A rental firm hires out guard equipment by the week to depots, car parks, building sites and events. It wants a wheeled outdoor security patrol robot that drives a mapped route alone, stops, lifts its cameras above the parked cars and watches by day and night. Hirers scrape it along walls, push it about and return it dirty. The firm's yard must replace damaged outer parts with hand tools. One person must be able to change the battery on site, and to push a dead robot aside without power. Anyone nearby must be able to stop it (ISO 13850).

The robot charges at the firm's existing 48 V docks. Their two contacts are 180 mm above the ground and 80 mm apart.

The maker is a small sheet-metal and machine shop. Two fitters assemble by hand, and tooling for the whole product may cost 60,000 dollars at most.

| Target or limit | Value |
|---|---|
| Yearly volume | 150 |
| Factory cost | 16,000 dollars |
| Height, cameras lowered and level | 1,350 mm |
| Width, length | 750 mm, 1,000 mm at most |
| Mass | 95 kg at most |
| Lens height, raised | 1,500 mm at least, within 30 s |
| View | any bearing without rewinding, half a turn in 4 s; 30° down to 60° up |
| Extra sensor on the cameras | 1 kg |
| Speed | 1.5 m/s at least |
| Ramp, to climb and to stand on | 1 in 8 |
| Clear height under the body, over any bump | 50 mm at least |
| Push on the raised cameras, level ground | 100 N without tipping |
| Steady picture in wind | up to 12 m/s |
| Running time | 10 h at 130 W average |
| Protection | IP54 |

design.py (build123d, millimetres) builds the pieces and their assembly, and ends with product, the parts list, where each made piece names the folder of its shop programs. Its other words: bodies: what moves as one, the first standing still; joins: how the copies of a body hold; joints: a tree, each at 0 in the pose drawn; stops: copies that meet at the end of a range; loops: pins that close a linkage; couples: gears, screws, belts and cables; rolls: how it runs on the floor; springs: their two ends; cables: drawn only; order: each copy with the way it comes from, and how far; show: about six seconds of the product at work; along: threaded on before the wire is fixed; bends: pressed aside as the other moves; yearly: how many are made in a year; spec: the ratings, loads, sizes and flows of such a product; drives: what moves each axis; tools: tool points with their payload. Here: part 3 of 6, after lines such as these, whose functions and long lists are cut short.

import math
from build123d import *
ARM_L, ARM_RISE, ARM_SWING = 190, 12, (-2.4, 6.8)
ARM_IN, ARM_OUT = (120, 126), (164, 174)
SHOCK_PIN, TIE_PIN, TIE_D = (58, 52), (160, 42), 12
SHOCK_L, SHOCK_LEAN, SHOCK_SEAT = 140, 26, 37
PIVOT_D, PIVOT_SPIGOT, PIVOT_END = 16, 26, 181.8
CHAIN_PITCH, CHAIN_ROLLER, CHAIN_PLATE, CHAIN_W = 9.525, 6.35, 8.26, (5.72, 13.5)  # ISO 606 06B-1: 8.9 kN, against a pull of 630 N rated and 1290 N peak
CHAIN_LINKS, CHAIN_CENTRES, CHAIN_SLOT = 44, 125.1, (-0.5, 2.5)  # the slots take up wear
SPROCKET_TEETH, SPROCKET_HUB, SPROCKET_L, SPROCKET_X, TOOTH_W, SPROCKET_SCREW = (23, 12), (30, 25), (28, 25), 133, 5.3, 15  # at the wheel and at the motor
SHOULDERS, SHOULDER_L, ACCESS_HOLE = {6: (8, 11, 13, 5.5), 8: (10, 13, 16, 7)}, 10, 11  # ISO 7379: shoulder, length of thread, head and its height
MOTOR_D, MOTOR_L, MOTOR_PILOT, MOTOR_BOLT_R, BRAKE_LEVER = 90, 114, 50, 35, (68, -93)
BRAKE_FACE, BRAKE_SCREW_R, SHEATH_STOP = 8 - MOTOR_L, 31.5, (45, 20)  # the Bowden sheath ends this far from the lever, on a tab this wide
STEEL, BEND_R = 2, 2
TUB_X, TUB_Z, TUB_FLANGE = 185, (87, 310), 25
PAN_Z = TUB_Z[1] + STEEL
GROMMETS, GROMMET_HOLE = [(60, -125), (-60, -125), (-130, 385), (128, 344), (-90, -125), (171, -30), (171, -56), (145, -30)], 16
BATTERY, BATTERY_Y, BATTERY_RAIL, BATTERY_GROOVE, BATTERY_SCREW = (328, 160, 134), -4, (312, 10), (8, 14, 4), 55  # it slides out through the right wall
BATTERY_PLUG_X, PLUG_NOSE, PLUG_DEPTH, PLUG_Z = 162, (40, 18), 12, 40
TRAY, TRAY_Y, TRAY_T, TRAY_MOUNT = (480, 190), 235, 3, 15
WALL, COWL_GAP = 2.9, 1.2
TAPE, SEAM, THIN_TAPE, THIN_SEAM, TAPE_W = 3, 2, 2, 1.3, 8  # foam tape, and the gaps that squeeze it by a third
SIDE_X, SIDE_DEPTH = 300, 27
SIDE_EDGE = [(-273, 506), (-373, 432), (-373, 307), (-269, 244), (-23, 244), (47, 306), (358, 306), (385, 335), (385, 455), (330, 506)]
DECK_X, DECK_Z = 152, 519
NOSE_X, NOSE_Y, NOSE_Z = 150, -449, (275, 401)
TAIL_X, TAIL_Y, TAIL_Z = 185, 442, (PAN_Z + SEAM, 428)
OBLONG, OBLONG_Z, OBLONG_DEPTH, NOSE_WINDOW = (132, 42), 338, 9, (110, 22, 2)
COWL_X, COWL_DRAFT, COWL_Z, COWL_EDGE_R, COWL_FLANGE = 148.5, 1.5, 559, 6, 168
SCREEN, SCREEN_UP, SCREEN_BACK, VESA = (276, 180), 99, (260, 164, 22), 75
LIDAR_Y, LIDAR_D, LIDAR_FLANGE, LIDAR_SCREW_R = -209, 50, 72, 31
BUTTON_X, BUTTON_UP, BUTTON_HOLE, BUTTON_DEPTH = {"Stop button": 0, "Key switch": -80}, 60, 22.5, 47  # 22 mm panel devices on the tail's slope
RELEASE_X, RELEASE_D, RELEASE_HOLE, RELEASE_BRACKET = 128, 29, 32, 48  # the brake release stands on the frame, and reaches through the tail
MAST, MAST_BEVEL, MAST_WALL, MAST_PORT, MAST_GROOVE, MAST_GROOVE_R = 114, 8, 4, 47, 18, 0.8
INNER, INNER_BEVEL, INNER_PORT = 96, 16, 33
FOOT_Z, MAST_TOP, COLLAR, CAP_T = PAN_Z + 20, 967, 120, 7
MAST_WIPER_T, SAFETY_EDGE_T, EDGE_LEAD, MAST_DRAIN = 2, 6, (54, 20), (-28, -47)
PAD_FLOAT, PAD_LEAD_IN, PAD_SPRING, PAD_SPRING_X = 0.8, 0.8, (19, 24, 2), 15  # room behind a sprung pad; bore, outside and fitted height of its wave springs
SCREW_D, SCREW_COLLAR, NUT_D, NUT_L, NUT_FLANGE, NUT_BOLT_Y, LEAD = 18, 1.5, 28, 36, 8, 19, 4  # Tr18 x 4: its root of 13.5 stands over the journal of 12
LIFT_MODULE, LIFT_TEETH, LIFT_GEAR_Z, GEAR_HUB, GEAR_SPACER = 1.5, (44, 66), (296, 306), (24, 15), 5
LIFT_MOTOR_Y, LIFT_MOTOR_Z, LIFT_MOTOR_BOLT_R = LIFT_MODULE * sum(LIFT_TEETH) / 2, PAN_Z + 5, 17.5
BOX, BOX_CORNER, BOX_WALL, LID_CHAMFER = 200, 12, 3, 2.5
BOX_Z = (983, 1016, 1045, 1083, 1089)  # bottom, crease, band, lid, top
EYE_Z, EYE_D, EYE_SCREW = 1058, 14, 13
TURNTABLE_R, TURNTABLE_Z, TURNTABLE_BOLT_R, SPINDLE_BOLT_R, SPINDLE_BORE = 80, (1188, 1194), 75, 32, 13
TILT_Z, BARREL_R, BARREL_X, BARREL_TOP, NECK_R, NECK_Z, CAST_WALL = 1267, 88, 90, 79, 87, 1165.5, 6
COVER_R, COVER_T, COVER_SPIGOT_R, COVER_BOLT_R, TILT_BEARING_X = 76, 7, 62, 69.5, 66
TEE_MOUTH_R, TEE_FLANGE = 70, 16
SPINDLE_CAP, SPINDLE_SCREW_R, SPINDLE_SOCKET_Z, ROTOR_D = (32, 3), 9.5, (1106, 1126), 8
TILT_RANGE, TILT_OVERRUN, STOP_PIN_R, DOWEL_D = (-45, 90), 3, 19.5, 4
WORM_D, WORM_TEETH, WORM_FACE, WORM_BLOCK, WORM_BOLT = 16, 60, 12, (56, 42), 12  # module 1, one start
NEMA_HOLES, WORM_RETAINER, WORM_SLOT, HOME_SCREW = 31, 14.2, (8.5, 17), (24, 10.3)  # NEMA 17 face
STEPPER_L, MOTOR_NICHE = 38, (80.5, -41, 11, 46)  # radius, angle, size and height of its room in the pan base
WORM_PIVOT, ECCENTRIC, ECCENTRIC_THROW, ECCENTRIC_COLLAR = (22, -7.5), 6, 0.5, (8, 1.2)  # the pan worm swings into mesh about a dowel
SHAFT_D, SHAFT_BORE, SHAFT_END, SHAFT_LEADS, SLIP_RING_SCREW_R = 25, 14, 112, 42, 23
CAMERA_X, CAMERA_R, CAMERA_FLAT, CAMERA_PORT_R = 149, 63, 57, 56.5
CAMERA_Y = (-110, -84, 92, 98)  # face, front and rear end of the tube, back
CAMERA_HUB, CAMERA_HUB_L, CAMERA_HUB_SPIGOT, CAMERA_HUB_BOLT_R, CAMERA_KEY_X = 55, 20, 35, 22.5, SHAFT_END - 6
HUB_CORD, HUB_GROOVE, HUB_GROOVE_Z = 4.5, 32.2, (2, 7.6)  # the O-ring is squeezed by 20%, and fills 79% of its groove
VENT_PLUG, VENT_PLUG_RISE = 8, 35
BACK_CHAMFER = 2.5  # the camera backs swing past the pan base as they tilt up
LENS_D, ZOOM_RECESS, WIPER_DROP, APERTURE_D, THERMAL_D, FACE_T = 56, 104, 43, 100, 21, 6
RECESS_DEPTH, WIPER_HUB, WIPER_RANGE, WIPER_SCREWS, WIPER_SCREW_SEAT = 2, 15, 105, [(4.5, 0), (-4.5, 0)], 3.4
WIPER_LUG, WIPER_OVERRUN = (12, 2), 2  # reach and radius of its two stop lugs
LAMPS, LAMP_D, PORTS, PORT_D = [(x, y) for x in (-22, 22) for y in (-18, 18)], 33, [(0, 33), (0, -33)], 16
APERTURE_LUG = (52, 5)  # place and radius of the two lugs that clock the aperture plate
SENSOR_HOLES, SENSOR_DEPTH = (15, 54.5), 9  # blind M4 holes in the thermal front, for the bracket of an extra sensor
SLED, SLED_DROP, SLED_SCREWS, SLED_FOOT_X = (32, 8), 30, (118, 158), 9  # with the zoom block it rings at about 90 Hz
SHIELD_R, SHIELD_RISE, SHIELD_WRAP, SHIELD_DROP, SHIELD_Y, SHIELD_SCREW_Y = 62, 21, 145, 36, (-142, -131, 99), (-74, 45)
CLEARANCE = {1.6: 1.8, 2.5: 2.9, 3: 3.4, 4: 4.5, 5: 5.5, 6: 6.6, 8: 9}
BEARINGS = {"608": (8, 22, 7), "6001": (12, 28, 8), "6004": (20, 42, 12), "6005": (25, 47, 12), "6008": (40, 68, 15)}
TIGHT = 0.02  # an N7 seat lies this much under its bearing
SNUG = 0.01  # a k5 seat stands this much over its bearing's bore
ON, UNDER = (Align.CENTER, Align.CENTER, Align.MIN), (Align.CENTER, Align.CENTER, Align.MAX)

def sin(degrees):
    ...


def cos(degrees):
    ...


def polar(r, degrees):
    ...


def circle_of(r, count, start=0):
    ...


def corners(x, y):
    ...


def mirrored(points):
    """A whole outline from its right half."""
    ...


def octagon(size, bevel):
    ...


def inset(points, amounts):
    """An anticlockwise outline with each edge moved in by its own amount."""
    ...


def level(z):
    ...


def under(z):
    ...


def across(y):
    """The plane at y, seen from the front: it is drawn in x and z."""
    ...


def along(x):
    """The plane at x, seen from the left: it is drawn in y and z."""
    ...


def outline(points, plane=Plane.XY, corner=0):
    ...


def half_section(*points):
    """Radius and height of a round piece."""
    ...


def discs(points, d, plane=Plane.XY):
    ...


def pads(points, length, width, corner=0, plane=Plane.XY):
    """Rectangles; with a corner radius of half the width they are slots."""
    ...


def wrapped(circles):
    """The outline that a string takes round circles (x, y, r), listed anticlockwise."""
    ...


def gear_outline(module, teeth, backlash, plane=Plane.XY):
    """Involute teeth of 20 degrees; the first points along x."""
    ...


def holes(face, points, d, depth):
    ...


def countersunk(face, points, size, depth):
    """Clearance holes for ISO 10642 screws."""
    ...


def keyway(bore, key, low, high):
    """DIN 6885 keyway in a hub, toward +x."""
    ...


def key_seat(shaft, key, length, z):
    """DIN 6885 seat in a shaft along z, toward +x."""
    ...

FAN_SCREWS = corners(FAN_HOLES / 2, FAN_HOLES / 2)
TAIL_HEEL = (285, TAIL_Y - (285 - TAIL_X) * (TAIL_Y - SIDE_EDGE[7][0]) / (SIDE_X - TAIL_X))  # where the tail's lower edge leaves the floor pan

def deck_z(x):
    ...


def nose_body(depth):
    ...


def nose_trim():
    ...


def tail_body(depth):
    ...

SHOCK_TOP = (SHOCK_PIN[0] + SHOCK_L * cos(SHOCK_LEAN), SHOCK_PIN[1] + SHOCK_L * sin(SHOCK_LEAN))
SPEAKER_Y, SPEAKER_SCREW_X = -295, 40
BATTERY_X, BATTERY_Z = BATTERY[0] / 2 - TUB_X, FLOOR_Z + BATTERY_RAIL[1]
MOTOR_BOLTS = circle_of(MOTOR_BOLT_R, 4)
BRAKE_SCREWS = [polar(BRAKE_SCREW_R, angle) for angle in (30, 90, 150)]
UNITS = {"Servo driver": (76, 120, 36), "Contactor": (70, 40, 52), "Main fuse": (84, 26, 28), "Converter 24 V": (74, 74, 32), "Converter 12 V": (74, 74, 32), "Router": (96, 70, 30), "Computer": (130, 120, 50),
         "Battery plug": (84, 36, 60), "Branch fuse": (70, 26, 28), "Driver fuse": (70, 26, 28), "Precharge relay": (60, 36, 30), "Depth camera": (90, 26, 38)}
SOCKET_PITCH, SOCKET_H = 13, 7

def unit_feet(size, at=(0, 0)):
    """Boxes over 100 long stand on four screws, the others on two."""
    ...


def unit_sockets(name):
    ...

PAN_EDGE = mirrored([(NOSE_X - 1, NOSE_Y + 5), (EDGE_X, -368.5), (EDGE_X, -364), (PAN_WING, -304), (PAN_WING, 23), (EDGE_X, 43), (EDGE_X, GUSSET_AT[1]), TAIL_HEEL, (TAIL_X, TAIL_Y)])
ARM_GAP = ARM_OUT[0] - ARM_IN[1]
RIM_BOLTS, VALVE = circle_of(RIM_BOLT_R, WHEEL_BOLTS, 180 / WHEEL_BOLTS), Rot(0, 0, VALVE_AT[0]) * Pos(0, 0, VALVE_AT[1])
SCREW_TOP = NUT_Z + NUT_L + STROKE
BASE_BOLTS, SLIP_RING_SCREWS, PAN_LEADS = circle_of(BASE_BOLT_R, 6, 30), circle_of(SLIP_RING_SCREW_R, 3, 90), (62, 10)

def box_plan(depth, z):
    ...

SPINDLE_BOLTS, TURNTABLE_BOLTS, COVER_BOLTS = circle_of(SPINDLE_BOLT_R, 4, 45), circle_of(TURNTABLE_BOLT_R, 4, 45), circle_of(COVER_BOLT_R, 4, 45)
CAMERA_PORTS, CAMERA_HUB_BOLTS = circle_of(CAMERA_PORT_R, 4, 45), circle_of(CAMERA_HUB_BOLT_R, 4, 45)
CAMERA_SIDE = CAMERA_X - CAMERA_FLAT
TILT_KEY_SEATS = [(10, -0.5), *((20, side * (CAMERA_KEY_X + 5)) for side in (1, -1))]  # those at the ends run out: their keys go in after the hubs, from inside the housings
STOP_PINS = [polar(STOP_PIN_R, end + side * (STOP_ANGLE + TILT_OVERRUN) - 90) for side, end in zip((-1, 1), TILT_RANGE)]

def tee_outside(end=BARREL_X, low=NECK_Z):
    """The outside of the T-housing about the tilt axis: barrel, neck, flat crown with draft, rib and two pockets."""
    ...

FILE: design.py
def tee_inside():
    """The cored room, with the flanges for the covers and the turntable."""
    inner, flange = BARREL_R - CAST_WALL, TURNTABLE_Z[1] + TEE_FLANGE - TILT_Z
    with BuildPart() as room:
        extrude(discs([(0, 0)], 2 * inner, Plane.YZ), BARREL_X - COVER_T - 12, both=True)
        extrude(discs([(0, 0)], 2 * (NECK_R - CAST_WALL)), flange)
        extrude(outline(mirrored([(BARREL_X - COVER_T - 12, -BARREL_R), (BARREL_X - COVER_T - 12, BARREL_R)]), level(flange)), BARREL_TOP - CAST_WALL - flange, mode=Mode.INTERSECT)
    return room.part


def make_tee_housing():
    with BuildPart() as housing:
        add(tee_outside())
        add(tee_inside(), mode=Mode.SUBTRACT)
        holes(under(NECK_Z - TILT_Z), [(0, 0)], 2 * TURNTABLE_R + 0.4, TURNTABLE_Z[1] - NECK_Z)
        holes(under(TURNTABLE_Z[1] - TILT_Z), [(0, 0)], 2 * TEE_MOUTH_R, TEE_FLANGE + 1)
        holes(under(TURNTABLE_Z[1] - TILT_Z), TURNTABLE_BOLTS, 5, 10)
        for side in (1, -1):
            end = Plane((side * BARREL_X, 0, 0), (0, 1, 0), (side, 0, 0))
            holes(end, [(0, 0)], 2 * COVER_R + 0.4, COVER_T)
            holes(end, [(0, 0)], 2 * COVER_SPIGOT_R, COVER_T + 13)
            holes(end.offset(-COVER_T), COVER_BOLTS, 4, 10)
    return housing.part


def make_tilt_cover():
    seat, low, spigot, flange = (BEARINGS["6005"][1] - TIGHT) / 2, TILT_BEARING_X, COVER_SPIGOT_R - 0.04, BARREL_X - COVER_T
    with BuildPart() as cover:
        revolve(half_section((seat + 0.5, low), (30, low), (30, flange - 3), (spigot - 0.5, flange - 3), (spigot, flange - 2.5), (spigot, flange), (COVER_R, flange), (COVER_R, BARREL_X - 0.5), (COVER_R - 0.5, BARREL_X),
                             (20.5, BARREL_X), (20, BARREL_X - 0.5), (20, BARREL_X - 7), (18, BARREL_X - 7), (18, low + 12), (seat, low + 12), (seat, low + 0.5)), Axis.Z)
        countersunk(level(BARREL_X), COVER_BOLTS, 4, COVER_T)
    return cover.part


def make_tilt_shaft():
    r, bore, half = (SHAFT_D + SNUG) / 2, SHAFT_BORE / 2, WORM_FACE / 2
    with BuildPart() as shaft:
        revolve(half_section((bore, -SHAFT_END), (r - 1, -SHAFT_END), (r, -SHAFT_END + 2), (r, half), (15, half), (15, TILT_BEARING_X), (r, TILT_BEARING_X), (r, SHAFT_END - 2), (r - 1, SHAFT_END), (bore, SHAFT_END)), Axis.Z)
        for length, z in TILT_KEY_SEATS:
            key_seat(SHAFT_D, 6, length, z)
        holes(along(15), [(0, SHAFT_LEADS)], 12, 15)  # cable entry
    return shaft.part


def make_tilt_spacer():
    with BuildPart() as spacer:
        extrude(discs([(0, 0)], 30), TILT_BEARING_X - WORM_FACE / 2)
        holes(under(0), [(0, 0)], SHAFT_D + 0.2, TILT_BEARING_X)
    return spacer.part


WORM_LEAD, WORM_BACKLASH, WORM_HALF = math.pi, 0.02, 11  # as much again on the wheel: 0.08 degree in all
WORM_ANGLE = math.degrees(math.atan(1 / WORM_D))
WORM_ROOT = WORM_LEAD / 2 + WORM_BACKLASH - 2.5 * math.tan(math.radians(20))  # width of the groove's floor


def worm_blank():
    r, end, seat = WORM_D / 2 + 1, WORM_BLOCK[0] / 2, (BEARINGS["608"][0] + SNUG / 2) / 2
    with BuildPart() as blank:
        revolve(half_section((0, 0.3 - end), (3.5, 0.3 - end), (seat, 0.8 - end), (seat, 7 - end), (5.8, 7 - end), (5.8, -WORM_HALF), (r, -WORM_HALF),
                             (r, WORM_HALF), (6.5, WORM_HALF), (6.5, end - 4.5), (6, end - 4), (0, end - 4)), Axis.Z)
        holes(level(end - 4), [(0, 0)], 5, 21)
        holes(under(0.3 - end), [(0, 0)], 4, 10)  # a screw clamps its bearing, so that it has no end float
    return blank.part


def make_worm():
    root, flare = WORM_D / 2 - 1.25, 2.45 * math.tan(math.radians(20))
    groove = half_section((root, -WORM_ROOT / 2), (root + 2.45, -WORM_ROOT / 2 - flare), (root + 2.45, WORM_ROOT / 2 + flare), (root, WORM_ROOT / 2))
    turn = sweep(groove, Helix(WORM_LEAD, WORM_LEAD, root), is_frenet=True)
    with BuildPart() as worm:
        add(worm_blank(), rotation=(0, 0, 90))
        for k in range(-4, 4):
            add(Pos(0, 0, k * WORM_LEAD) * turn, mode=Mode.SUBTRACT)
        holes(along(7), [(0, 17)], 3, 7)
    return worm.part

def make_worm_wheel():
    twist = math.degrees(WORM_FACE / WORM_D / (WORM_TEETH / 2))
    teeth = gear_outline(1, WORM_TEETH, WORM_BACKLASH, level(-WORM_FACE / 2)).face().rotate(Axis.Z, -twist / 2)
    with BuildPart() as wheel:
        add(Solid.extrude_linear_with_rotation(teeth, (0, 0, -WORM_FACE / 2), (0, 0, WORM_FACE), twist))
        holes(level(WORM_FACE / 2), [(0, 0)], SHAFT_D + 0.03, WORM_FACE)
        holes(level(WORM_FACE / 2), [polar(24, -30)], 4.5, WORM_FACE)  # the home sensor finds this hole
        holes(level(WORM_FACE / 2), STOP_PINS, DOWEL_D, WORM_FACE)  # the tilt wheel's stop pins
        revolve(half_section((0, WORM_FACE / 2), (SHAFT_D / 2 + 1, WORM_FACE / 2), (0, WORM_FACE / 2 - SHAFT_D / 2 - 1)), Axis.Z, mode=Mode.SUBTRACT)  # lead-in
        keyway(SHAFT_D, 6, -WORM_FACE / 2, WORM_FACE / 2)
    return wheel.part


def worm_mouth():
    return pads([(1, 0)], 42, WORM_FACE + 2, 3.5, across(WORM_BLOCK[1] / 2).reverse())


def eccentric_slot():
    return pads([(-WORM_PIVOT[0], WORM_PIVOT[1])], DOWEL_D + 2, DOWEL_D, DOWEL_D / 2, level(-WORM_BLOCK[1] / 2))


def make_worm_housing():
    """The worm lies along x, with the motor at +x and the wheel at +y."""
    end, half = WORM_BLOCK[0] / 2, WORM_BLOCK[1] / 2
    far, mouth = Plane((-end, 0, 0), (0, 1, 0), (-1, 0, 0)), Plane((0, half, 0), (1, 0, 0), (0, 1, 0))
    with BuildPart() as block:
        Box(2 * end, 2 * half, 2 * half)
        holes(along(end), [(0, 0)], 19, 2 * end)
        holes(along(end), [(0, 0)], 22.1, 3)  # NEMA 17 pilot
        holes(far, [(0, 0)], BEARINGS["608"][1] - TIGHT / 2, BEARINGS["608"][2])
        holes(far, corners(NEMA_HOLES / 2, NEMA_HOLES / 2), CLEARANCE[3], 2 * end)
        holes(far, corners(NEMA_HOLES / 2, NEMA_HOLES / 2), 6.2, 2 * end - 31)
        holes(far, [(0, WORM_RETAINER), (0, -WORM_RETAINER)], 4, 10)
        extrude(pads([(0, 0)], 2 * end, WORM_FACE + 2, plane=mouth), -WORM_SLOT[0], mode=Mode.SUBTRACT)  # the wheel's slot
        extrude(worm_mouth(), -WORM_SLOT[1], mode=Mode.SUBTRACT)
        holes(mouth, [(HOME_SCREW[0], -HOME_SCREW[1])], 3, 8)
        for face in (under(-half), across(-half)):
            holes(face, [(WORM_BOLT, 0), (-WORM_BOLT, 0)], 5, half)
        holes(under(-half), [(WORM_PIVOT[0], -WORM_PIVOT[1])], DOWEL_D, 6)
        extrude(eccentric_slot(), 5, mode=Mode.SUBTRACT)
    return block.part


def make_bearing_plate():
    """It keeps the worm's bearing in against the thrust."""
    with BuildPart() as plate:
        extrude(discs([(0, 0)], 2 * WORM_RETAINER + 9), STEEL)
        holes(level(STEEL), [(0, 0)], BEARINGS["608"][1] - 4, STEEL)
        holes(level(STEEL), [(0, WORM_RETAINER), (0, -WORM_RETAINER)], CLEARANCE[4], STEEL)
    return plate.part


def camera_outline(less=0, z=0):
    """A circle with two flats; x runs across the robot, y up and z forward."""
    with BuildSketch(level(z)) as sketch:
        Circle(CAMERA_R - less)
        Rectangle(2 * (CAMERA_FLAT - less * 4 / 3), 2 * CAMERA_R, mode=Mode.INTERSECT)
    return sketch.sketch


def camera_room(z, port_r=4.5):
    with BuildSketch(level(z)) as sketch:
        add(camera_outline(3))
        with PolarLocations(CAMERA_PORT_R + 4, 4, 45):
            SlotOverall(8 + 2 * port_r, 2 * port_r, mode=Mode.SUBTRACT)
        offset(amount=-4.2)
        offset(amount=4.2)
    return sketch.sketch


def make_camera_tube():
    """The side at -x faces the T-housing."""
    with BuildPart() as tube:
        extrude(camera_outline(0, -CAMERA_Y[2]), CAMERA_Y[2] - CAMERA_Y[1])
        extrude(camera_room(-CAMERA_Y[2]), CAMERA_Y[2] - CAMERA_Y[1], mode=Mode.SUBTRACT)
        holes(level(-CAMERA_Y[1]), CAMERA_PORTS, 3, 14)
        holes(under(-CAMERA_Y[2]), CAMERA_PORTS, 3, 14)
        inner = Plane((-CAMERA_FLAT, 0, 0), (0, 1, 0), (-1, 0, 0))
        holes(inner, [(0, 0)], CAMERA_HUB_SPIGOT + 0.1, 5)
        countersunk(inner, CAMERA_HUB_BOLTS, 4, 5)
        holes(along(CAMERA_FLAT), [(0, -y) for y in SHIELD_SCREW_Y], 3, 5)
    return tube.part


def make_camera_hub():
    """The O-ring's groove is deeper than the keyway, so that the ring shuts bore and keyway against rain."""
    r, spigot, bore, top, (low, high) = CAMERA_HUB / 2, CAMERA_HUB_SPIGOT / 2, SHAFT_D / 2 + 0.015, CAMERA_HUB_L, HUB_GROOVE_Z
    with BuildPart() as hub:
        revolve(half_section((bore + 0.5, 0), (spigot - 0.5, 0), (spigot, 0.5), (spigot, 4), (r - 1, 4), (r - 1, top - 0.5), (r - 1.5, top), (bore, top),
                             (bore, high), (HUB_GROOVE / 2, high), (HUB_GROOVE / 2, low), (bore, low), (bore, 0.5)), Axis.Z)
        holes(level(top), CAMERA_HUB_BOLTS, 4, top - 4)
        keyway(SHAFT_D, 6, 0, top)
        holes(along(r), [(0, CAMERA_KEY_X - CAMERA_SIDE)], 5, r - bore)
    return hub.part


FACE_L = CAMERA_Y[1] - CAMERA_Y[0]
SLED_FEET = [(x, SLED_DROP + SLED[1] / 2) for x in (-SLED_FOOT_X, SLED_FOOT_X)]  # as seen from behind


def camera_front(wall):
    """The front cap of a housing before its openings: the face lies on z = 0."""
    with BuildPart() as cap:
        extrude(camera_outline(), -FACE_L)
        extrude(camera_room(-FACE_L), FACE_L - wall, mode=Mode.SUBTRACT)
        holes(level(0), CAMERA_PORTS, CLEARANCE[3], FACE_L)
        holes(level(0), CAMERA_PORTS, 6, 4)
    return cap.part


def make_zoom_front():
    with BuildPart() as cap:
        add(camera_front(FACE_T))
        holes(level(0), [(0, 0)], ZOOM_RECESS, RECESS_DEPTH)
        holes(level(0), [(0, 0)], LENS_D - 6, FACE_T)
        holes(level(0), [(0, 0)], LENS_D + 0.2, 4)
        holes(level(0), [(0, -WIPER_DROP)], 4.2, FACE_T)
        holes(level(0), [(x, -WIPER_DROP) for x, _ in WIPER_SCREWS], CLEARANCE[1.6], FACE_T)
        holes(level(0), [(x, -WIPER_DROP) for x, _ in WIPER_SCREWS], 3.3, WIPER_SCREW_SEAT)
    return cap.part


def aperture_outline(play=0):
    with BuildSketch() as sketch:
        Circle(APERTURE_D / 2 + play)
        with PolarLocations(APERTURE_LUG[0], 2):
            Circle(APERTURE_LUG[1] - play, mode=Mode.SUBTRACT)
        fillet([v for v in sketch.vertices() if 1 < abs(v.Y) < 10], 4.1 + play)
    return sketch.sketch


def make_thermal_front():
    with BuildPart() as cap:
        add(camera_front(FACE_T + 6))
        holes(level(0), [(0, 0)], APERTURE_D - 8, FACE_L)
        extrude(aperture_outline(0.1), -FACE_T - 3, mode=Mode.SUBTRACT)
        holes(level(0), corners(*SENSOR_HOLES), 4, SENSOR_DEPTH)
    return cap.part


def make_aperture_plate():
    with BuildPart() as plate:
        extrude(aperture_outline(), -8)
        for places, d in ((LAMPS, LAMP_D), (PORTS, PORT_D), ([(0, 0)], THERMAL_D)):
            holes(level(0), places, d - 3, 8)
            holes(level(0), places, d, 6)
    return plate.part


def make_camera_back():
    t = CAMERA_Y[3] - CAMERA_Y[2]
    with BuildPart() as back:
        extrude(camera_outline(), t)
        chamfer(back.edges().group_by(Axis.Z)[0], BACK_CHAMFER)
        countersunk(under(0), CAMERA_PORTS, 3, t)
        countersunk(under(0), SLED_FEET, 4, t)
        holes(level(t), [(0, VENT_PLUG_RISE)], VENT_PLUG, t)  # the housing breathes here as it cools
    return back.part


def make_camera_sled():
    length = SLED_SCREWS[1] + 5
    with BuildPart() as sled:
        extrude(pads([(0, length / 2)], SLED[0], length, plane=across(-SLED_DROP)), SLED[1])
        holes(under(0), SLED_FEET, 4, 14)
        holes(across(-SLED_DROP - SLED[1]), [(0, z) for z in SLED_SCREWS], CLEARANCE[3], SLED[1])
    return sled.part


def make_sunshield(hand=1):
    with BuildPart() as shield:
        with BuildSketch(level(-SHIELD_Y[2])):
            with BuildLine():
                for r in (SHIELD_R, SHIELD_R - STEEL):
                    CenterArc((0, SHIELD_RISE), r, 0, SHIELD_WRAP)
                    Line((r, SHIELD_RISE), (r, -SHIELD_DROP))
                Line((SHIELD_R, -SHIELD_DROP), (SHIELD_R - STEEL, -SHIELD_DROP))
                Line(*(Vector(polar(r, SHIELD_WRAP)) + Vector(0, SHIELD_RISE) for r in (SHIELD_R, SHIELD_R - STEEL)))
            make_face()
        extrude(amount=SHIELD_Y[2] - SHIELD_Y[0])
        side = [(-SHIELD_DROP, -SHIELD_Y[2]), (100, -SHIELD_Y[2]), (100, -SHIELD_Y[0]), (SHIELD_RISE - 4, -SHIELD_Y[0]), (-SHIELD_DROP, -SHIELD_Y[1])]
        extrude(outline(side, Plane.YZ, 6), 100, both=True, mode=Mode.INTERSECT)
        holes(along(SHIELD_R), [(0, -y) for y in SHIELD_SCREW_Y], CLEARANCE[3], STEEL)
        if hand < 0:
            mirror(about=Plane.YZ, mode=Mode.REPLACE)
    return shield.part


def wiper_sweep(width, z):
    """The curved arm of the wiper about its pivot, parked along the lower rim of the face."""
    with BuildSketch(level(z)) as sketch:
        SlotArc(Edge.make_three_point_arc((-5, -1), (-36, 11), (-50, 38)), width)
    return sketch.sketch


def make_wiper_arm():
    low = 0.85 - RECESS_DEPTH  # on its felt ring
    reach, r = WIPER_LUG
    meets = math.degrees(math.asin((reach**2 + WIPER_DROP**2 - (ZOOM_RECESS / 2 - r) ** 2) / (2 * reach * WIPER_DROP)))
    with BuildPart() as arm:
        extrude(discs([(0, 0)], WIPER_HUB, level(low)), 12.5)
        extrude(wiper_sweep(6, 1.2), 4)
        for angle in (180 - meets - WIPER_OVERRUN, meets + WIPER_RANGE + WIPER_OVERRUN):  # these lugs meet the rim of the recess
            extrude(pads([Rot(0, 0, angle) * Pos(reach / 2, 0)], reach + 2 * r, 2 * r, r, level(low)), 3)
        with BuildSketch(level(low)):
            Circle(1.55)
            with Locations((2.05, 0)):
                Rectangle(2, 3.2, mode=Mode.SUBTRACT)
        extrude(amount=6, mode=Mode.SUBTRACT)
    return arm.part


# ---------------------------------------------------------------- Bought parts

CAP_HEADS, BUTTON_HEADS, HEX_KEYS = {1.6: 3, 3: 5.5, 4: 7, 5: 8.5, 6: 10, 8: 13}, {3: 5.7, 4: 7.6, 5: 9.5, 6: 10.5, 8: 14}, {1.6: 1.5, 3: 2, 4: 2.5, 5: 3, 6: 4, 8: 5}


def hexagon(flats, z):
    with BuildSketch(level(z)) as sketch:
        RegularPolygon(flats / 2, 6, major_radius=False)
    return sketch.sketch


def socket_screw(d, length, head, top):
    with BuildPart() as screw:
        revolve(half_section((0, -length), (0.4 * d, -length), (d / 2, 0.1 * d - length), *head, (0, top)), Axis.Z)
        extrude(hexagon(min(HEX_KEYS[d], 0.7 * d), top), -0.4 * d, mode=Mode.SUBTRACT)
    return screw.part


def make_cap_screw(d, length):
    return socket_screw(d, length, [(d / 2, 0), (CAP_HEADS[d] / 2, 0), (CAP_HEADS[d] / 2, d)], d)


def make_button_screw(d, length):
    r = BUTTON_HEADS[d] / 2
    return socket_screw(d, length, [(d / 2, 0), (r, 0), (r, 0.1 * d), (0.8 * r, 0.36 * d), (0.5 * r, 0.55 * d)], 0.55 * d)


def make_countersunk_screw(d, length):
    return socket_screw(d, length, [(d / 2, -0.62 * d), (1.12 * d, 0)], 0)


def make_set_screw(d, length):
    with BuildPart() as screw:
        revolve(half_section((0, -length), (0.35 * d, -length), (d / 2, 0.15 * d - length), (d / 2, 0), (0, 0)), Axis.Z)
        extrude(hexagon(d / 2, 0), -d / 2, mode=Mode.SUBTRACT)
    return screw.part


def make_shoulder_screw(d):
    shoulder, thread, head, height = SHOULDERS[d]
    return socket_screw(d, SHOULDER_L + thread, [(d / 2, -SHOULDER_L), (shoulder / 2 - 0.015, -SHOULDER_L), (shoulder / 2 - 0.015, 0), (head / 2, 0), (head / 2, height)], height)


def make_dowel(length):
    with BuildPart() as pin:
        Cylinder(DOWEL_D / 2, length, align=ON)
        chamfer(pin.edges().filter_by(GeomType.CIRCLE), 0.3)
    return pin.part


def make_eccentric_pin():
    t = BOX_Z[4] - BOX_Z[3]
    with BuildPart() as pin:
        Cylinder((ECCENTRIC - 0.03) / 2, t - 0.2, align=ON)  # it turns freely in the reamed hole
        extrude(discs([(0, 0)], ECCENTRIC_COLLAR[0] - 0.5, level(t - ECCENTRIC_COLLAR[1])), ECCENTRIC_COLLAR[1] - 0.2)  # captive under the worm housing
        extrude(discs([(ECCENTRIC_THROW, 0)], DOWEL_D - SNUG, level(t - 0.2)), 4.2)
        extrude(hexagon(3, 0), 3, mode=Mode.SUBTRACT)
    return pin.part


def make_blanking_plug():
    r = ACCESS_HOLE / 2
    with BuildPart() as plug:
        revolve(half_section((0, -STEEL - 1), (r - 0.5, -STEEL - 1), (r + 0.6, -STEEL), (r, -STEEL), (r, 0), (r + 2, 0), (r + 1.5, 1.5), (0, 1.5)), Axis.Z)
    return plug.part


def make_cable_adjuster():
    """A hollow screw; the sheath ends in its head."""
    with BuildPart() as adjuster:
        extrude(discs([(0, 0)], 6, level(8)), -25)
        extrude(hexagon(8, 8), 10)
        holes(level(18), [(0, 0)], 5.2, 8)
        holes(level(18), [(0, 0)], 2, 35)
    return adjuster.part


def make_vent_plug():
    with BuildPart() as plug:
        Cylinder(VENT_PLUG / 2, 7, align=UNDER)
        extrude(hexagon(12, 0), 6)
        holes(under(-7), [(0, 0)], 3, 9)
    return plug.part


def make_wheel_bolt(d, length):
    with BuildPart() as bolt:
        Cylinder(d / 2, length, align=UNDER)
        extrude(hexagon(10, 0), 4)
    return bolt.part


def make_tapping_screw(d, length):
    with BuildPart() as screw:
        revolve(half_section((0, -length), (0.3 * d, -length), (d / 2, 0.4 * d - length), (d / 2, 0), (0.95 * d, 0), (0.95 * d, 0.5 * d), (0.6 * d, 0.75 * d), (0, 0.75 * d)), Axis.Z)
    return screw.part


def make_ring(bore, outside, height):
    with BuildPart() as ring:
        revolve(half_section((bore / 2, 0), (outside / 2, 0), (outside / 2, height), (bore / 2, height)), Axis.Z)
    return ring.part


def make_pin(d, length, lead_in=0):
    with BuildPart() as pin:
        Cylinder(d / 2, length)
        if lead_in:
            chamfer(pin.edges().filter_by(GeomType.CIRCLE), lead_in)
    return pin.part


def make_nut(d, flats, height):
    with BuildPart() as nut:
        extrude(hexagon(flats, 0), height)
        holes(level(height), [(0, 0)], d, height)
    return nut.part


def make_nylon_nut(d, flats, height, collar):
    with BuildPart() as nut:
        add(make_nut(d, flats, height))
        with Locations((0, 0, height)):
            add(make_ring(d, flats - 0.5, collar))
    return nut.part


def make_ring_terminal():
    with BuildPart() as terminal:
        add(make_ring(5.3, 9.5, 1))
        extrude(pads([(6, 0)], 5, 4.8), 1)
        extrude(discs([(0, 2.8)], 6.7, along(8.3)), 13.5)
        holes(along(21.8), [(0, 2.8)], 5.2, 7)
    return terminal.part


def tube_with_valve(r, d):
    with BuildPart() as body:
        revolve(pads([(87, 0)], 2 * r, 2 * r, r - 1, Plane.XZ), Axis.Z)
        extrude(discs([(0, 0)], d, Plane(VALVE * along(62).location)), -19.5 - d / 2)
        extrude(discs([(42.5, 0)], 0.9 * d, Plane(VALVE)), 26)
    return body.part


def make_inner_tube():
    """Drawn without the core of its valve."""
    with BuildPart() as tube:
        add(tube_with_valve(32.5, 7.6))
        add(tube_with_valve(31, 3), mode=Mode.SUBTRACT)
    return tube.part


def make_slotted_nut(d, outside, height):
    with BuildPart() as nut:
        add(make_ring(d, outside, height))
        with PolarLocations(outside / 2, 4):
            Box(4, 3.5, height, align=ON, mode=Mode.SUBTRACT)
    return nut.part


def make_clinch_nut(d, shank, outside, height):
    with BuildPart() as nut:
        revolve(half_section((d / 2, -0.9), (shank / 2, -0.9), (shank / 2, 0), (outside / 2, 0), (outside / 2, height), (d / 2, height)), Axis.Z)
    return nut.part


def make_standoff():
    with BuildPart() as standoff:
        extrude(hexagon(5.5, 0), 8)
        Cylinder(1.5, 6, align=UNDER)
        holes(level(8), [(0, 0)], 3, 6)
    return standoff.part


def make_bearing_ring(number, outer):
    bore, outside, width = BEARINGS[number]
    track = bore + 0.32 * (outside - bore)
    return make_ring(track + 0.6, outside, width) if outer else make_ring(bore, track, width)


def make_circlip(bore, outside, t):
    with BuildPart() as clip:
        add(make_ring(bore, outside, t))
        Box(outside, bore / 5, t, align=(Align.MIN, Align.CENTER, Align.MIN), mode=Mode.SUBTRACT)
    return clip.part


def make_lip_seal(shaft, outside, width):
    r, rim = shaft / 2, outside / 2
    with BuildPart() as seal:
        revolve(half_section((r, 1.5), (r + 1.6, 1.5), (r + 2.6, width - 1.5), (rim - 1.5, width - 1.5), (rim - 1.5, 0), (rim, 0), (rim, width), (r + 1.5, width), (r, 2.5)), Axis.Z)
    return seal.part


def make_buffer(d, height):
    with BuildPart() as buffer:
        Cylinder(d / 2, height, align=ON)
        fillet(buffer.edges().sort_by(Axis.Z)[-1], d / 4)
    return buffer.part


def make_pad_spring():
    """Three waves, 3.5 high when free; it is drawn 0.1 into the floor of its pocket, and as much into the mast."""
    (bore, d, height), strip = PAD_SPRING, 0.4
    middle = (height - strip) / 2
    with BuildPart() as spring:
        with BuildLine():
            rims = [Spline([(*polar(size / 2, angle), middle + (middle + 0.1) * cos(3 * angle)) for angle in range(0, 360, 10)], periodic=True) for size in (bore, d)]
        extrude(Face.make_surface_from_curves(*rims), strip, dir=UP)
    return spring.part


def make_o_ring(bore, cord):
    with BuildPart() as ring:
        Torus((bore + cord) / 2, cord / 2)
    return ring.part


def make_flanged_bush():
    with BuildPart() as bush:
        revolve(half_section((PIVOT_D / 2, -16), (9, -16), (9, 0), (12, 0), (12, 1), (PIVOT_D / 2, 1)), Axis.Z)
    return bush.part


def make_key(size, length):
    with BuildPart() as key:
        extrude(pads([(0, 0)], length, size, size / 2), size)
    return key.part


def make_grommet():
    with BuildPart() as grommet:
        r = GROMMET_HOLE / 2
        revolve(half_section((6, -3), (r, -3), (r + 1.2, 0), (r, 0), (r, STEEL), (r + 3, STEEL), (r + 3, STEEL + 3), (6, STEEL + 3)), Axis.Z)
    return grommet.part


def make_cable_bush(hole, length):
    with BuildPart() as bush:
        r = hole / 2 + 0.03
        revolve(half_section((r - 0.8, -length), (r, -length), (r, 0), (r + 1, 0), (r + 1, 1), (r - 0.8, 1)), Axis.Z)
    return bush.part


def make_rubber_mount(stud=False):
    with BuildPart() as mount:
        Cylinder(7.5, TRAY_MOUNT, align=ON)
        if stud:
            Cylinder(2, 10, align=UNDER)
        else:
            holes(level(TRAY_MOUNT), [(0, 0)], 4, 6)
            holes(under(0), [(0, 0)], 4, 6)
    return mount.part


def sprocket_r(teeth):
    return CHAIN_PITCH / 2 / sin(180 / teeth)


def chain_pins():
    """Clockwise from the top of the wheel's sprocket."""
    (n1, n2), (r1, r2) = SPROCKET_TEETH, map(sprocket_r, SPROCKET_TEETH)
    lean = math.degrees(math.asin((r1 - r2) / CHAIN_CENTRES))
    run, wrap, motor = CHAIN_CENTRES * cos(lean) / CHAIN_PITCH, n2 * (0.5 - lean / 180), Vector(CHAIN_CENTRES, 0)
    for s in range(CHAIN_LINKS):
        if s < run:
            yield Vector(polar(r1, 90 - lean)) + Vector(polar(s * CHAIN_PITCH, -lean))
        elif s < run + wrap:
            yield motor + Vector(polar(r2, 90 - lean - (s - run) * 360 / n2))
        elif s < 2 * run + wrap:
            yield motor + Vector(polar(r2, lean - 90)) - Vector(polar((s - run - wrap) * CHAIN_PITCH, lean))
        else:
            yield Vector(polar(r1, 90 - lean + (CHAIN_LINKS - s) * 360 / n1))


def make_sprocket(at_motor):
    teeth, hub, length, bore = SPROCKET_TEETH[at_motor], SPROCKET_HUB[at_motor], SPROCKET_L[at_motor], (16, 14)[at_motor]
    r, seat, step, centre = sprocket_r(teeth), CHAIN_ROLLER / 2 + 0.03, 360 / teeth, Vector(CHAIN_CENTRES * at_motor, 0)
    first = next(pin - centre for pin in chain_pins() if abs((pin - centre).length - r) < 1e-6)
    with BuildPart() as sprocket:
        with BuildSketch():
            with BuildLine():
                for k in range(teeth):
                    angle = math.degrees(math.atan2(first.Y, first.X)) + k * step
                    flank = lambda middle, side: Vector(polar(r, middle)) + Vector(polar(seat, middle + side * (105 + step / 2)))
                    tips = [Vector(r * cos(step / 2) + 3.2, side * 0.3).rotate(Axis.Z, angle + step / 2) for side in (-1, 1)]
                    ThreePointArc(flank(angle, -1), polar(r - seat, angle), flank(angle, 1))
                    Polyline(flank(angle, 1), *tips, flank(angle + step, -1))
            make_face()
        extrude(amount=TOOTH_W)
        extrude(discs([(0, 0)], hub), length)
        holes(level(length), [(0, 0)], bore, length)
        keyway(bore, 5, 0, length)
        if at_motor:
            holes(along(hub / 2), [(0, SPROCKET_SCREW)], 4, hub / 2)
    return sprocket.part


def make_chain():
    """Its side plates are drawn as two bands."""
    (inside, outside), (r1, r2) = CHAIN_W, map(sprocket_r, SPROCKET_TEETH)
    path = lambda more: wrapped([(0, 0, r1 + more), (CHAIN_CENTRES, 0, r2 + more)])
    with BuildPart() as chain:
        extrude(path(CHAIN_PLATE / 2) - path(-CHAIN_PLATE / 2), outside / 2, both=True)
        Box(4 * CHAIN_CENTRES, 4 * r1, inside, mode=Mode.SUBTRACT)
        extrude(discs(list(chain_pins()), CHAIN_ROLLER), inside / 2, both=True)
    return chain.part


def make_drive_motor():
    r = MOTOR_D / 2
    with BuildPart() as motor:
        revolve(half_section((7.1, 2.5), (MOTOR_PILOT / 2, 2.5), (MOTOR_PILOT / 2, 0), (r - 4, 0), (r - 4, -42), (r, -42), (r, -80), (r - 7, -80), (r - 7, BRAKE_FACE), (r - 20, BRAKE_FACE), (r - 20, -MOTOR_L),
                             (0, -MOTOR_L), (0, -20), (7.1, -20)), Axis.Z)  # gearbox, motor, brake, encoder
        extrude(pads([(0, BRAKE_LEVER[0] / 2 + 3)], 12, BRAKE_LEVER[0] + 6, 3, level(BRAKE_LEVER[1])), 3, both=True)  # the brake's hand release
        holes(along(6), [BRAKE_LEVER], 2, 12)  # for the wire
        holes(level(0), MOTOR_BOLTS, 5, 10)
        holes(level(BRAKE_FACE + 8), BRAKE_SCREWS, 4, 8)
    return motor.part


MOTOR_KEY_Z = SPROCKET_X - ARM_IN[0] + 10


def make_drive_motor_shaft():
    with BuildPart() as shaft:
        extrude(discs([(0, 0)], 14, level(-19.8)), 54)
        key_seat(14, 5, 20, MOTOR_KEY_Z)
    return shaft.part


def shock_stroke(angle):
    pin = Vector(ARM_L, 0) + (Vector(SHOCK_PIN) - Vector(ARM_L, 0)).rotate(Axis.Z, -angle)
    return (pin - Vector(SHOCK_TOP)).length - SHOCK_L


PISTON_Z = (62, 70)


def shock_eye(z):
    extrude(discs([(0, z)], 20, Plane.YZ), 10, both=True)
    extrude(discs([(0, z)], 16, Plane.YZ), ARM_GAP / 2 - 0.2, both=True)
    extrude(discs([(0, z)], TIE_D + 0.04, Plane.YZ), ARM_GAP, both=True, mode=Mode.SUBTRACT)


def make_shock_body():
    near, far = PISTON_Z[0] + shock_stroke(ARM_SWING[1]), PISTON_Z[1] + shock_stroke(ARM_SWING[0])
    with BuildPart() as body:
        revolve(half_section((0, 7), (7, 7), (11, 20), (11, SHOCK_SEAT - 5), (18, SHOCK_SEAT - 5), (18, SHOCK_SEAT), (11, SHOCK_SEAT), (11, 85), (4.05, 85), (4.05, far), (8, far), (8, near), (0, near)), Axis.Z)
        shock_eye(0)
    return body.part


def make_shock_piston():
    seat = SHOCK_L - SHOCK_SEAT
    with BuildPart() as rod:
        revolve(half_section((0, PISTON_Z[0]), (7.95, PISTON_Z[0]), (7.95, PISTON_Z[1]), (4, PISTON_Z[1]), (4, seat), (18, seat), (18, seat + 5), (6, seat + 5), (6, SHOCK_L - 7), (0, SHOCK_L - 7)), Axis.Z)
        shock_eye(SHOCK_L)
    return rod.part


def make_cased_unit(name, fins=0):
    """A closed electronic unit with tapped feet and a row of keyed sockets on top."""
    length, width, height = UNITS[name]
    with BuildPart() as unit:
        extrude(pads([(0, 0)], length, width, 3), height)
        if fins:
            extrude(pads([((k - (fins - 1) / 2) * length / (fins + 1), 10) for k in range(fins)], 0.6 * length / fins, width - 20, plane=level(height)), -7, mode=Mode.SUBTRACT)
        extrude(pads(unit_sockets(name), SOCKET_PITCH - 1, 14, plane=level(height)), SOCKET_H)
        extrude(pads(unit_sockets(name), SOCKET_PITCH - 2.6, 10.4, plane=level(height)), SOCKET_H, mode=Mode.SUBTRACT)
        extrude(pads([(x, y - 6) for x, y in unit_sockets(name)], 3, 3, plane=level(height)), SOCKET_H, mode=Mode.SUBTRACT)
        holes(under(0), [(x, -y) for x, y in unit_feet(UNITS[name])], 4, 8)
    return unit.part


def make_battery():
    length, width, height = BATTERY
    low, high, depth = BATTERY_GROOVE
    with BuildPart() as battery:
        extrude(pads([(0, height / 2)], width, height, 3, Plane.YZ), length / 2, both=True)
        extrude(pads([(side * width / 2, (low + high) / 2) for side in (1, -1)], 2 * depth, high - low, plane=Plane.YZ), length, both=True, mode=Mode.SUBTRACT)
        extrude(pads([(0, PLUG_Z - BATTERY_RAIL[1])], PLUG_NOSE[0] + 0.4, PLUG_NOSE[1] + 0.4, 3.2, along(length / 2)), -PLUG_DEPTH - 2, mode=Mode.SUBTRACT)
        extrude(pads([(0, height - 34)], 100, 28, 10, along(-length / 2)), 30, mode=Mode.SUBTRACT)  # grip
        extrude(pads([(0, height - 24)], 100, 8, plane=along(-length / 2)), 8)
        holes(along(13 - length / 2), [(side * BATTERY_SCREW, height / 2) for side in (1, -1)], 6, 13)
    return battery.part


def make_battery_plug():
    """Its nose floats by 2, and finds the battery as it slides in."""
    reach = BATTERY_PLUG_X - BATTERY_X - BATTERY[0] / 2 + PLUG_DEPTH
    with BuildPart() as plug:
        add(make_cased_unit("Battery plug"))
        extrude(pads([(0, PLUG_Z)], *PLUG_NOSE, 3, across(reach)), reach)
        chamfer(plug.edges().group_by(Axis.Y)[-1], 2)
    return plug.part


def make_depth_camera():
    with BuildPart() as camera:
        add(make_cased_unit("Depth camera"))
        holes(across(-UNITS["Depth camera"][1] / 2), [(x, OBLONG_Z - PAN_Z) for x in (-25, 0, 25)], 8, 1)
    return camera.part


def make_stern_sensor():
    """A sealed head on an M22 barrel."""
    with BuildPart() as sensor:
        revolve(half_section((0, -20), (11, -20), (11, 0), (14.5, 0), (13.5, 2.5), (0, 2.5)), Axis.Z)
    return sensor.part


def make_safety_edge():
    """The dark collar under the camera box."""
    with BuildPart() as edge:
        extrude(outline(octagon(COLLAR, MAST_BEVEL + 1)), -SAFETY_EDGE_T)
        extrude(outline(octagon(INNER + 2, INNER_BEVEL)), -SAFETY_EDGE_T, mode=Mode.SUBTRACT)
    return edge.part


def make_speaker():
    with BuildPart() as speaker:
        extrude(pads([(0, 0)], 110, 60, 6), 90)
        with Locations(across(-30).location * Pos(0, 45)):
            Cone(14, 38, 18, align=UNDER, mode=Mode.SUBTRACT)
        holes(under(0), [(SPEAKER_SCREW_X, 0), (-SPEAKER_SCREW_X, 0)], 4, 8)
    return speaker.part


def make_fan():
    with BuildPart() as fan:
        extrude(pads([(0, 0)], 80, 80, 4), 25)
        holes(level(25), [(0, 0)], 76, 25)
        Cylinder(16, 23, align=ON)
        with PolarLocations(26, 4, 45):
            Box(28, 4, 3, align=ON)
        with Locations(*[Rot(0, 0, 360 * k / 7) * Pos(25, 0, 14) * Rot(40, 0, 0) for k in range(7)]):
            Box(22, 18, 1.2)
        holes(level(25), FAN_SCREWS, 5, 25)
    return fan.part


def make_screen():
    with BuildPart() as screen:
        extrude(pads([(0, 0)], *SCREEN, 5), 2)
        extrude(pads([(0, 0)], *SCREEN_BACK[:2], 5), -SCREEN_BACK[2])
        extrude(pads([(0, 0)], SCREEN[0] - 20, SCREEN[1] - 18, plane=level(2)), -0.4, mode=Mode.SUBTRACT)
        holes(under(-SCREEN_BACK[2]), corners(VESA / 2, VESA / 2), 4, 8)
    return screen.part


def make_lidar():
    with BuildPart() as lidar:
        extrude(discs([(0, 0)], LIDAR_FLANGE), 3)
        Cylinder(LIDAR_D / 2, 38, align=UNDER)
        with Locations((0, 0, 3)):
            Sphere(LIDAR_D / 2, arc_size1=0, align=ON)
        holes(under(0), [(x, -y) for x, y in circle_of(LIDAR_SCREW_R, 3, 90)], 3, 3)
    return lidar.part


def make_fan_filter():
    with BuildPart() as guard:
        extrude(pads([(0, 0)], 84, 84, 6), 4)
        extrude(pads([(0, 8 * k) for k in range(-3, 4)], 56, 5, 2.5, level(4)), -2, mode=Mode.SUBTRACT)  # the mat lies behind the slots
        holes(level(4), FAN_SCREWS, CLEARANCE[5], 4)
    return guard.part


def make_block(length, width, height):
    with BuildPart() as block:
        Box(length, width, height, align=ON)
    return block.part


def switch_spigot():
    """The rear end of a 22 mm panel device, which keys its contacts."""
    return pads([(0, 0)], 17, 15, 5, level(-22))


def make_stop_button():
    with BuildPart() as button:
        revolve(half_section((0, -13), (11, -13), (11, 0), (14.75, 0), (14.75, 11), (10, 11), (10, 20), (20, 20), (20, 31), (14, 37), (0, 39)), Axis.Z)
        extrude(switch_spigot(), 9)
    return button.part


def make_key_switch():
    with BuildPart() as switch:
        revolve(half_section((0, -13), (11, -13), (11, 0), (15, 0), (14, 9), (0, 9)), Axis.Z)
        extrude(switch_spigot(), 9)
        extrude(pads([(0, 0)], 2, 9, plane=level(9)), -6, mode=Mode.SUBTRACT)
    return switch.part


def make_brake_release():
    """Its key frees the knob, which then pulls out and latches. The first millimetre of that stroke opens both contacts."""
    r = RELEASE_D / 2
    with BuildPart() as control:
        revolve(half_section((0, -BUTTON_DEPTH), (7, -BUTTON_DEPTH), (7, -13), (11, -13), (11, 0), (r, 0), (r, 9), (r - 1, 10), (8, 10), (8, 22), (r, 25), (r, 32), (r - 2, 34), (0, 34)), Axis.Z)
        extrude(switch_spigot(), 9)
        extrude(pads([(0, 0)], 2, 9, plane=level(34)), -6, mode=Mode.SUBTRACT)
    return control.part


def make_contact_blocks(stem=0):
    """Two side by side, on a collar that clips to the switch; the brake release's stem passes between them."""
    with BuildPart() as blocks:
        extrude(pads([(0, 0)], 20, 38, plane=level(-BUTTON_DEPTH)), BUTTON_DEPTH - 24)
        extrude(pads([(0, 0)], 29, 38, 2, level(-24)), 9)
        extrude(switch_spigot(), 7, mode=Mode.SUBTRACT)
        if stem:
            holes(level(0), [(0, 0)], stem, BUTTON_DEPTH)
    return blocks.part


LIFT_KEY_Z = LIFT_GEAR_Z[0] + 8

def make_lead_screw():
    low = LIFT_GEAR_Z[0]
    with BuildPart() as screw:
        revolve(half_section((0, low - 7), (6, low - 7), (6, FOOT_Z + SCREW_COLLAR), (SCREW_D / 2, FOOT_Z + SCREW_COLLAR), (SCREW_D / 2, SCREW_TOP), (0, SCREW_TOP)), Axis.Z)
        key_seat(12, 4, 12, LIFT_KEY_Z)
        holes(level(SCREW_TOP), [(0, 0)], 6, 14)
    return screw.part


def make_lead_nut():
    with BuildPart() as nut:
        extrude(pads([(0, 0)], 30, 50, 8), NUT_FLANGE)
        Cylinder(NUT_D / 2, NUT_L, align=ON)
        holes(level(NUT_L), [(0, 0)], SCREW_D + 0.1, NUT_L)
        holes(level(NUT_FLANGE), [(0, NUT_BOLT_Y), (0, -NUT_BOLT_Y)], CLEARANCE[5], NUT_FLANGE)
    return nut.part


def make_lift_motor():
    with BuildPart() as motor:
        revolve(half_section((4.1, 2), (12.5, 2), (12.5, 0), (21, 0), (21, -36), (20.5, -37), (21, -38), (21, -102), (18, -102), (18, -118), (0, -118), (0, -8), (4.1, -8)), Axis.Z)
        holes(level(0), circle_of(LIFT_MOTOR_BOLT_R, 4, 45), 4, 8)
    return motor.part


def make_flat_shaft(d, flat, inside, length, flat_length):
    """A motor's shaft with a flat toward +x."""
    with BuildPart() as shaft:
        extrude(discs([(0, 0)], d, level(-inside)), inside + length)
        extrude(pads([(flat, 0)], d, d, plane=level(length)), -flat_length, mode=Mode.SUBTRACT)
    return shaft.part


def make_stepper():
    with BuildPart() as motor:
        extrude(outline(octagon(42, 4.5)), -STEPPER_L)
        Cylinder(11, 2, align=ON)
        holes(level(2), [(0, 0)], 5.2, 9)
        holes(level(0), corners(NEMA_HOLES / 2, NEMA_HOLES / 2), 3, 4.5)
    return motor.part


def make_home_sensor():
    with BuildPart() as sensor:
        extrude(pads([(-3, -1)], 14, 8, 1), 8)
        holes(level(8), [(0, 0)], 3.2, 8)
    return sensor.part


def make_slip_ring():
    with BuildPart() as ring:
        revolve(half_section((0, -30), (11, -30), (11, -3), (27, -3), (27, 0), (6.6, 0), (6.6, -10), (0, -10)), Axis.Z)
        holes(level(0), SLIP_RING_SCREWS, CLEARANCE[3], 3)
    return ring.part


def make_slip_ring_rotor():
    top = SPINDLE_SOCKET_Z[0] + 6 - BOX_Z[3]
    with BuildPart() as rotor:
        revolve(half_section((0, -9.8), (6.45, -9.8), (6.45, 0), (ROTOR_D / 2, 0), (ROTOR_D / 2, top - 0.5), (ROTOR_D / 2 - 0.5, top), (0, top)), Axis.Z)
    return rotor.part


def make_spindle_socket():
    with BuildPart() as socket:
        Cylinder(SPINDLE_BORE / 2 - 0.05, SPINDLE_SOCKET_Z[1] - SPINDLE_SOCKET_Z[0], align=ON)
        holes(under(0), [(0, 0)], ROTOR_D, 6)
    return socket.part


def make_surround_camera():
    with BuildPart() as camera:
        extrude(pads([(0, 0)], 2 * EYE_SCREW + 8, 20, 2), -2)
        extrude(pads([(0, 0)], 16, 18, plane=level(-2)), -6)
        Cylinder(EYE_D / 2, BOX_WALL + 7, align=ON)
        holes(level(BOX_WALL + 7), [(0, 0)], EYE_D - 4, 1)
        holes(level(0), [(EYE_SCREW, 0), (-EYE_SCREW, 0)], 3.1, 2)
    return camera.part


def make_camera_core(width, height, length, lens, reach):
    """A camera block on the sled, whose foot is z = 0."""
    with BuildPart() as core:
        extrude(pads([(0, height / 2 - SLED_DROP)], width, height, 3, level(SLED_SCREWS[1] + 10)), -length)
        extrude(discs([(0, 0)], lens, level(SLED_SCREWS[1] + 10)), reach)
        holes(level(SLED_SCREWS[1] + 10 + reach), [(0, 0)], lens / 2, 2)
        holes(across(-SLED_DROP), [(0, z) for z in SLED_SCREWS], 3, 6)
    return core.part


def make_lens_module(d):
    """A lamp or sensor behind a lens, with a rim that sits in the aperture plate."""
    r = d / 2
    with BuildPart() as module:
        revolve(half_section((0, -10), (r - 1.6, -10), (r - 1.6, 0), (r - 0.1, 0), (r - 0.1, 2), (r - 2, 2), (0.35 * r, -3), (0.25 * r, -1), (0, -0.5)), Axis.Z)
    return module.part


def make_wiper_motor():
    with BuildPart() as motor:
        extrude(pads([(0, 0)], 12, 10, 0.5), -9)
        extrude(pads([(0, 0)], 12, 10, 4, level(-9)), -15)
        extrude(discs([(0, 0)], 12, level(-24)), -8)  # encoder
        Cylinder(2, 0.8, align=ON)
        holes(level(0.8), [(0, 0)], 3.1, 4.2)
        holes(level(0), WIPER_SCREWS, 1.6, 2)
    return motor.part


def make_wiper_blade():
    """Its lip is drawn 0.2 into the window that it presses on."""
    with BuildPart() as blade:
        extrude(wiper_sweep(0.6, 1.2), -1.4 - RECESS_DEPTH)
        extrude(discs([(0, 0)], 2 * sum(WIPER_LUG) + 2, level(2)), -5, mode=Mode.SUBTRACT)
    return blade.part


# Foam tape as it is stuck along the seams, before it is squeezed


def band(edge, outer, inner, z=0):
    """The strip between two distances inside an outline."""
    return outline(inset(edge, [outer] * len(edge)), level(z)) - outline(inset(edge, [inner] * len(edge)), level(z))


def make_side_tape():
    with BuildPart() as tape:
        extrude(band(SIDE_EDGE, 0.2, TAPE_W), TAPE)
        split(bisect_by=across(PAN_Z), keep=Keep.BOTTOM)
        extrude(pads([(0, TUB_Z[1])], 2 * SIDE_EDGE[6][0] - 12, 2 * TAPE_W + 1), TAPE, mode=Mode.SUBTRACT)
    return tape.part


def make_floor_tape():
    with BuildPart() as tape:
        extrude(band(PAN_EDGE, -TAPE, TAPE_W - TAPE - STEEL, TUB_Z[1]), -TAPE)
        extrude(band(PAN_EDGE, -TAPE, 0, TUB_Z[1]), STEEL)  # folded up round the edge
        split(bisect_by=across(SIDE_EDGE[6][0] + 2))
    return tape.part


def make_tail_tape():
    with BuildPart() as tape:
        extrude(band(mirrored([(TAIL_HEEL[0], 0), TAIL_HEEL, (TAIL_X, TAIL_Y)]), 0, WALL, TAIL_Z[0]), -TAPE)
        split(bisect_by=across(TAIL_HEEL[1] + 1), keep=Keep.BOTTOM)
    return tape.part


def make_brow_tape(hand=1):
    """Inside the nose, along the cowl's flange and the end of the deck."""
    inner, outer, low = COWL_FLANGE - TAPE_W + 2, SIDE_X - TAPE, NOSE_Z[1] + 4
    with BuildPart() as tape:
        add(nose_body(WALL) - nose_body(WALL + THIN_TAPE))
        extrude(nose_trim(), 500, mode=Mode.INTERSECT)
        extrude(outline([(0, low), (inner, low), (inner, deck_z(inner) - TAPE_W), (outer, deck_z(outer) - TAPE_W), (outer, COWL_Z), (0, COWL_Z)], across(0)), 500, mode=Mode.INTERSECT)
        if hand < 0:
            mirror(about=Plane.YZ, mode=Mode.REPLACE)
    return tape.part


def make_haunch_tape():
    """Inside the tail, along the end of the deck."""
    outer = SIDE_X - TAPE
    with BuildPart() as tape:
        add(tail_body(WALL) - tail_body(WALL + THIN_TAPE))
        extrude(outline(mirrored([(DECK_X, DECK_Z - TAPE_W), (outer, deck_z(outer) - TAPE_W), (outer, deck_z(outer)), (DECK_X, DECK_Z)]), across(500)), 500, mode=Mode.INTERSECT)
    return tape.part


def make_lid_tape():
    with BuildPart() as tape:
        extrude(box_plan(0.5, 0) - box_plan(0.5 + TAPE, 0), TAPE)
    return tape.part


# ---------------------------------------------------------------- Places and order of assembly

# Screws and slotted nuts that have no lock nut or lock washer go in with medium threadlocker, and the head's flanges, the camera caps and hubs,
# the surround cameras' lenses, the mast foot, the floor pan's screws and the cables in their grommets go on with liquid gasket; neither is drawn or listed as a join
# The bay above the floor pan is the IP54 room; the tub under it is drained, and holds only sealed units and greased drives

COPIES, BODIES, JOINS = {}, {"chassis": []}, []
JOINTS, STOPS, LOOPS, COUPLES, SPRINGS, DRIVES, WHEELS = [], [], [], [], [], [], []
UP, DOWN, HERE, FLIP = (0, 0, 1), (0, 0, -1), Location(), Rot(180, 0, 0)


def point(at, x=0, y=0, z=0):
    return [round(v, 4) for v in (at * Pos(x, y, z)).position]


def heading(at, way=UP):
    return [round(v, 6) for v in (at * Pos(*way)).position - at.position]


def placed(name, piece):
    return [at * piece for at in COPIES[name]]
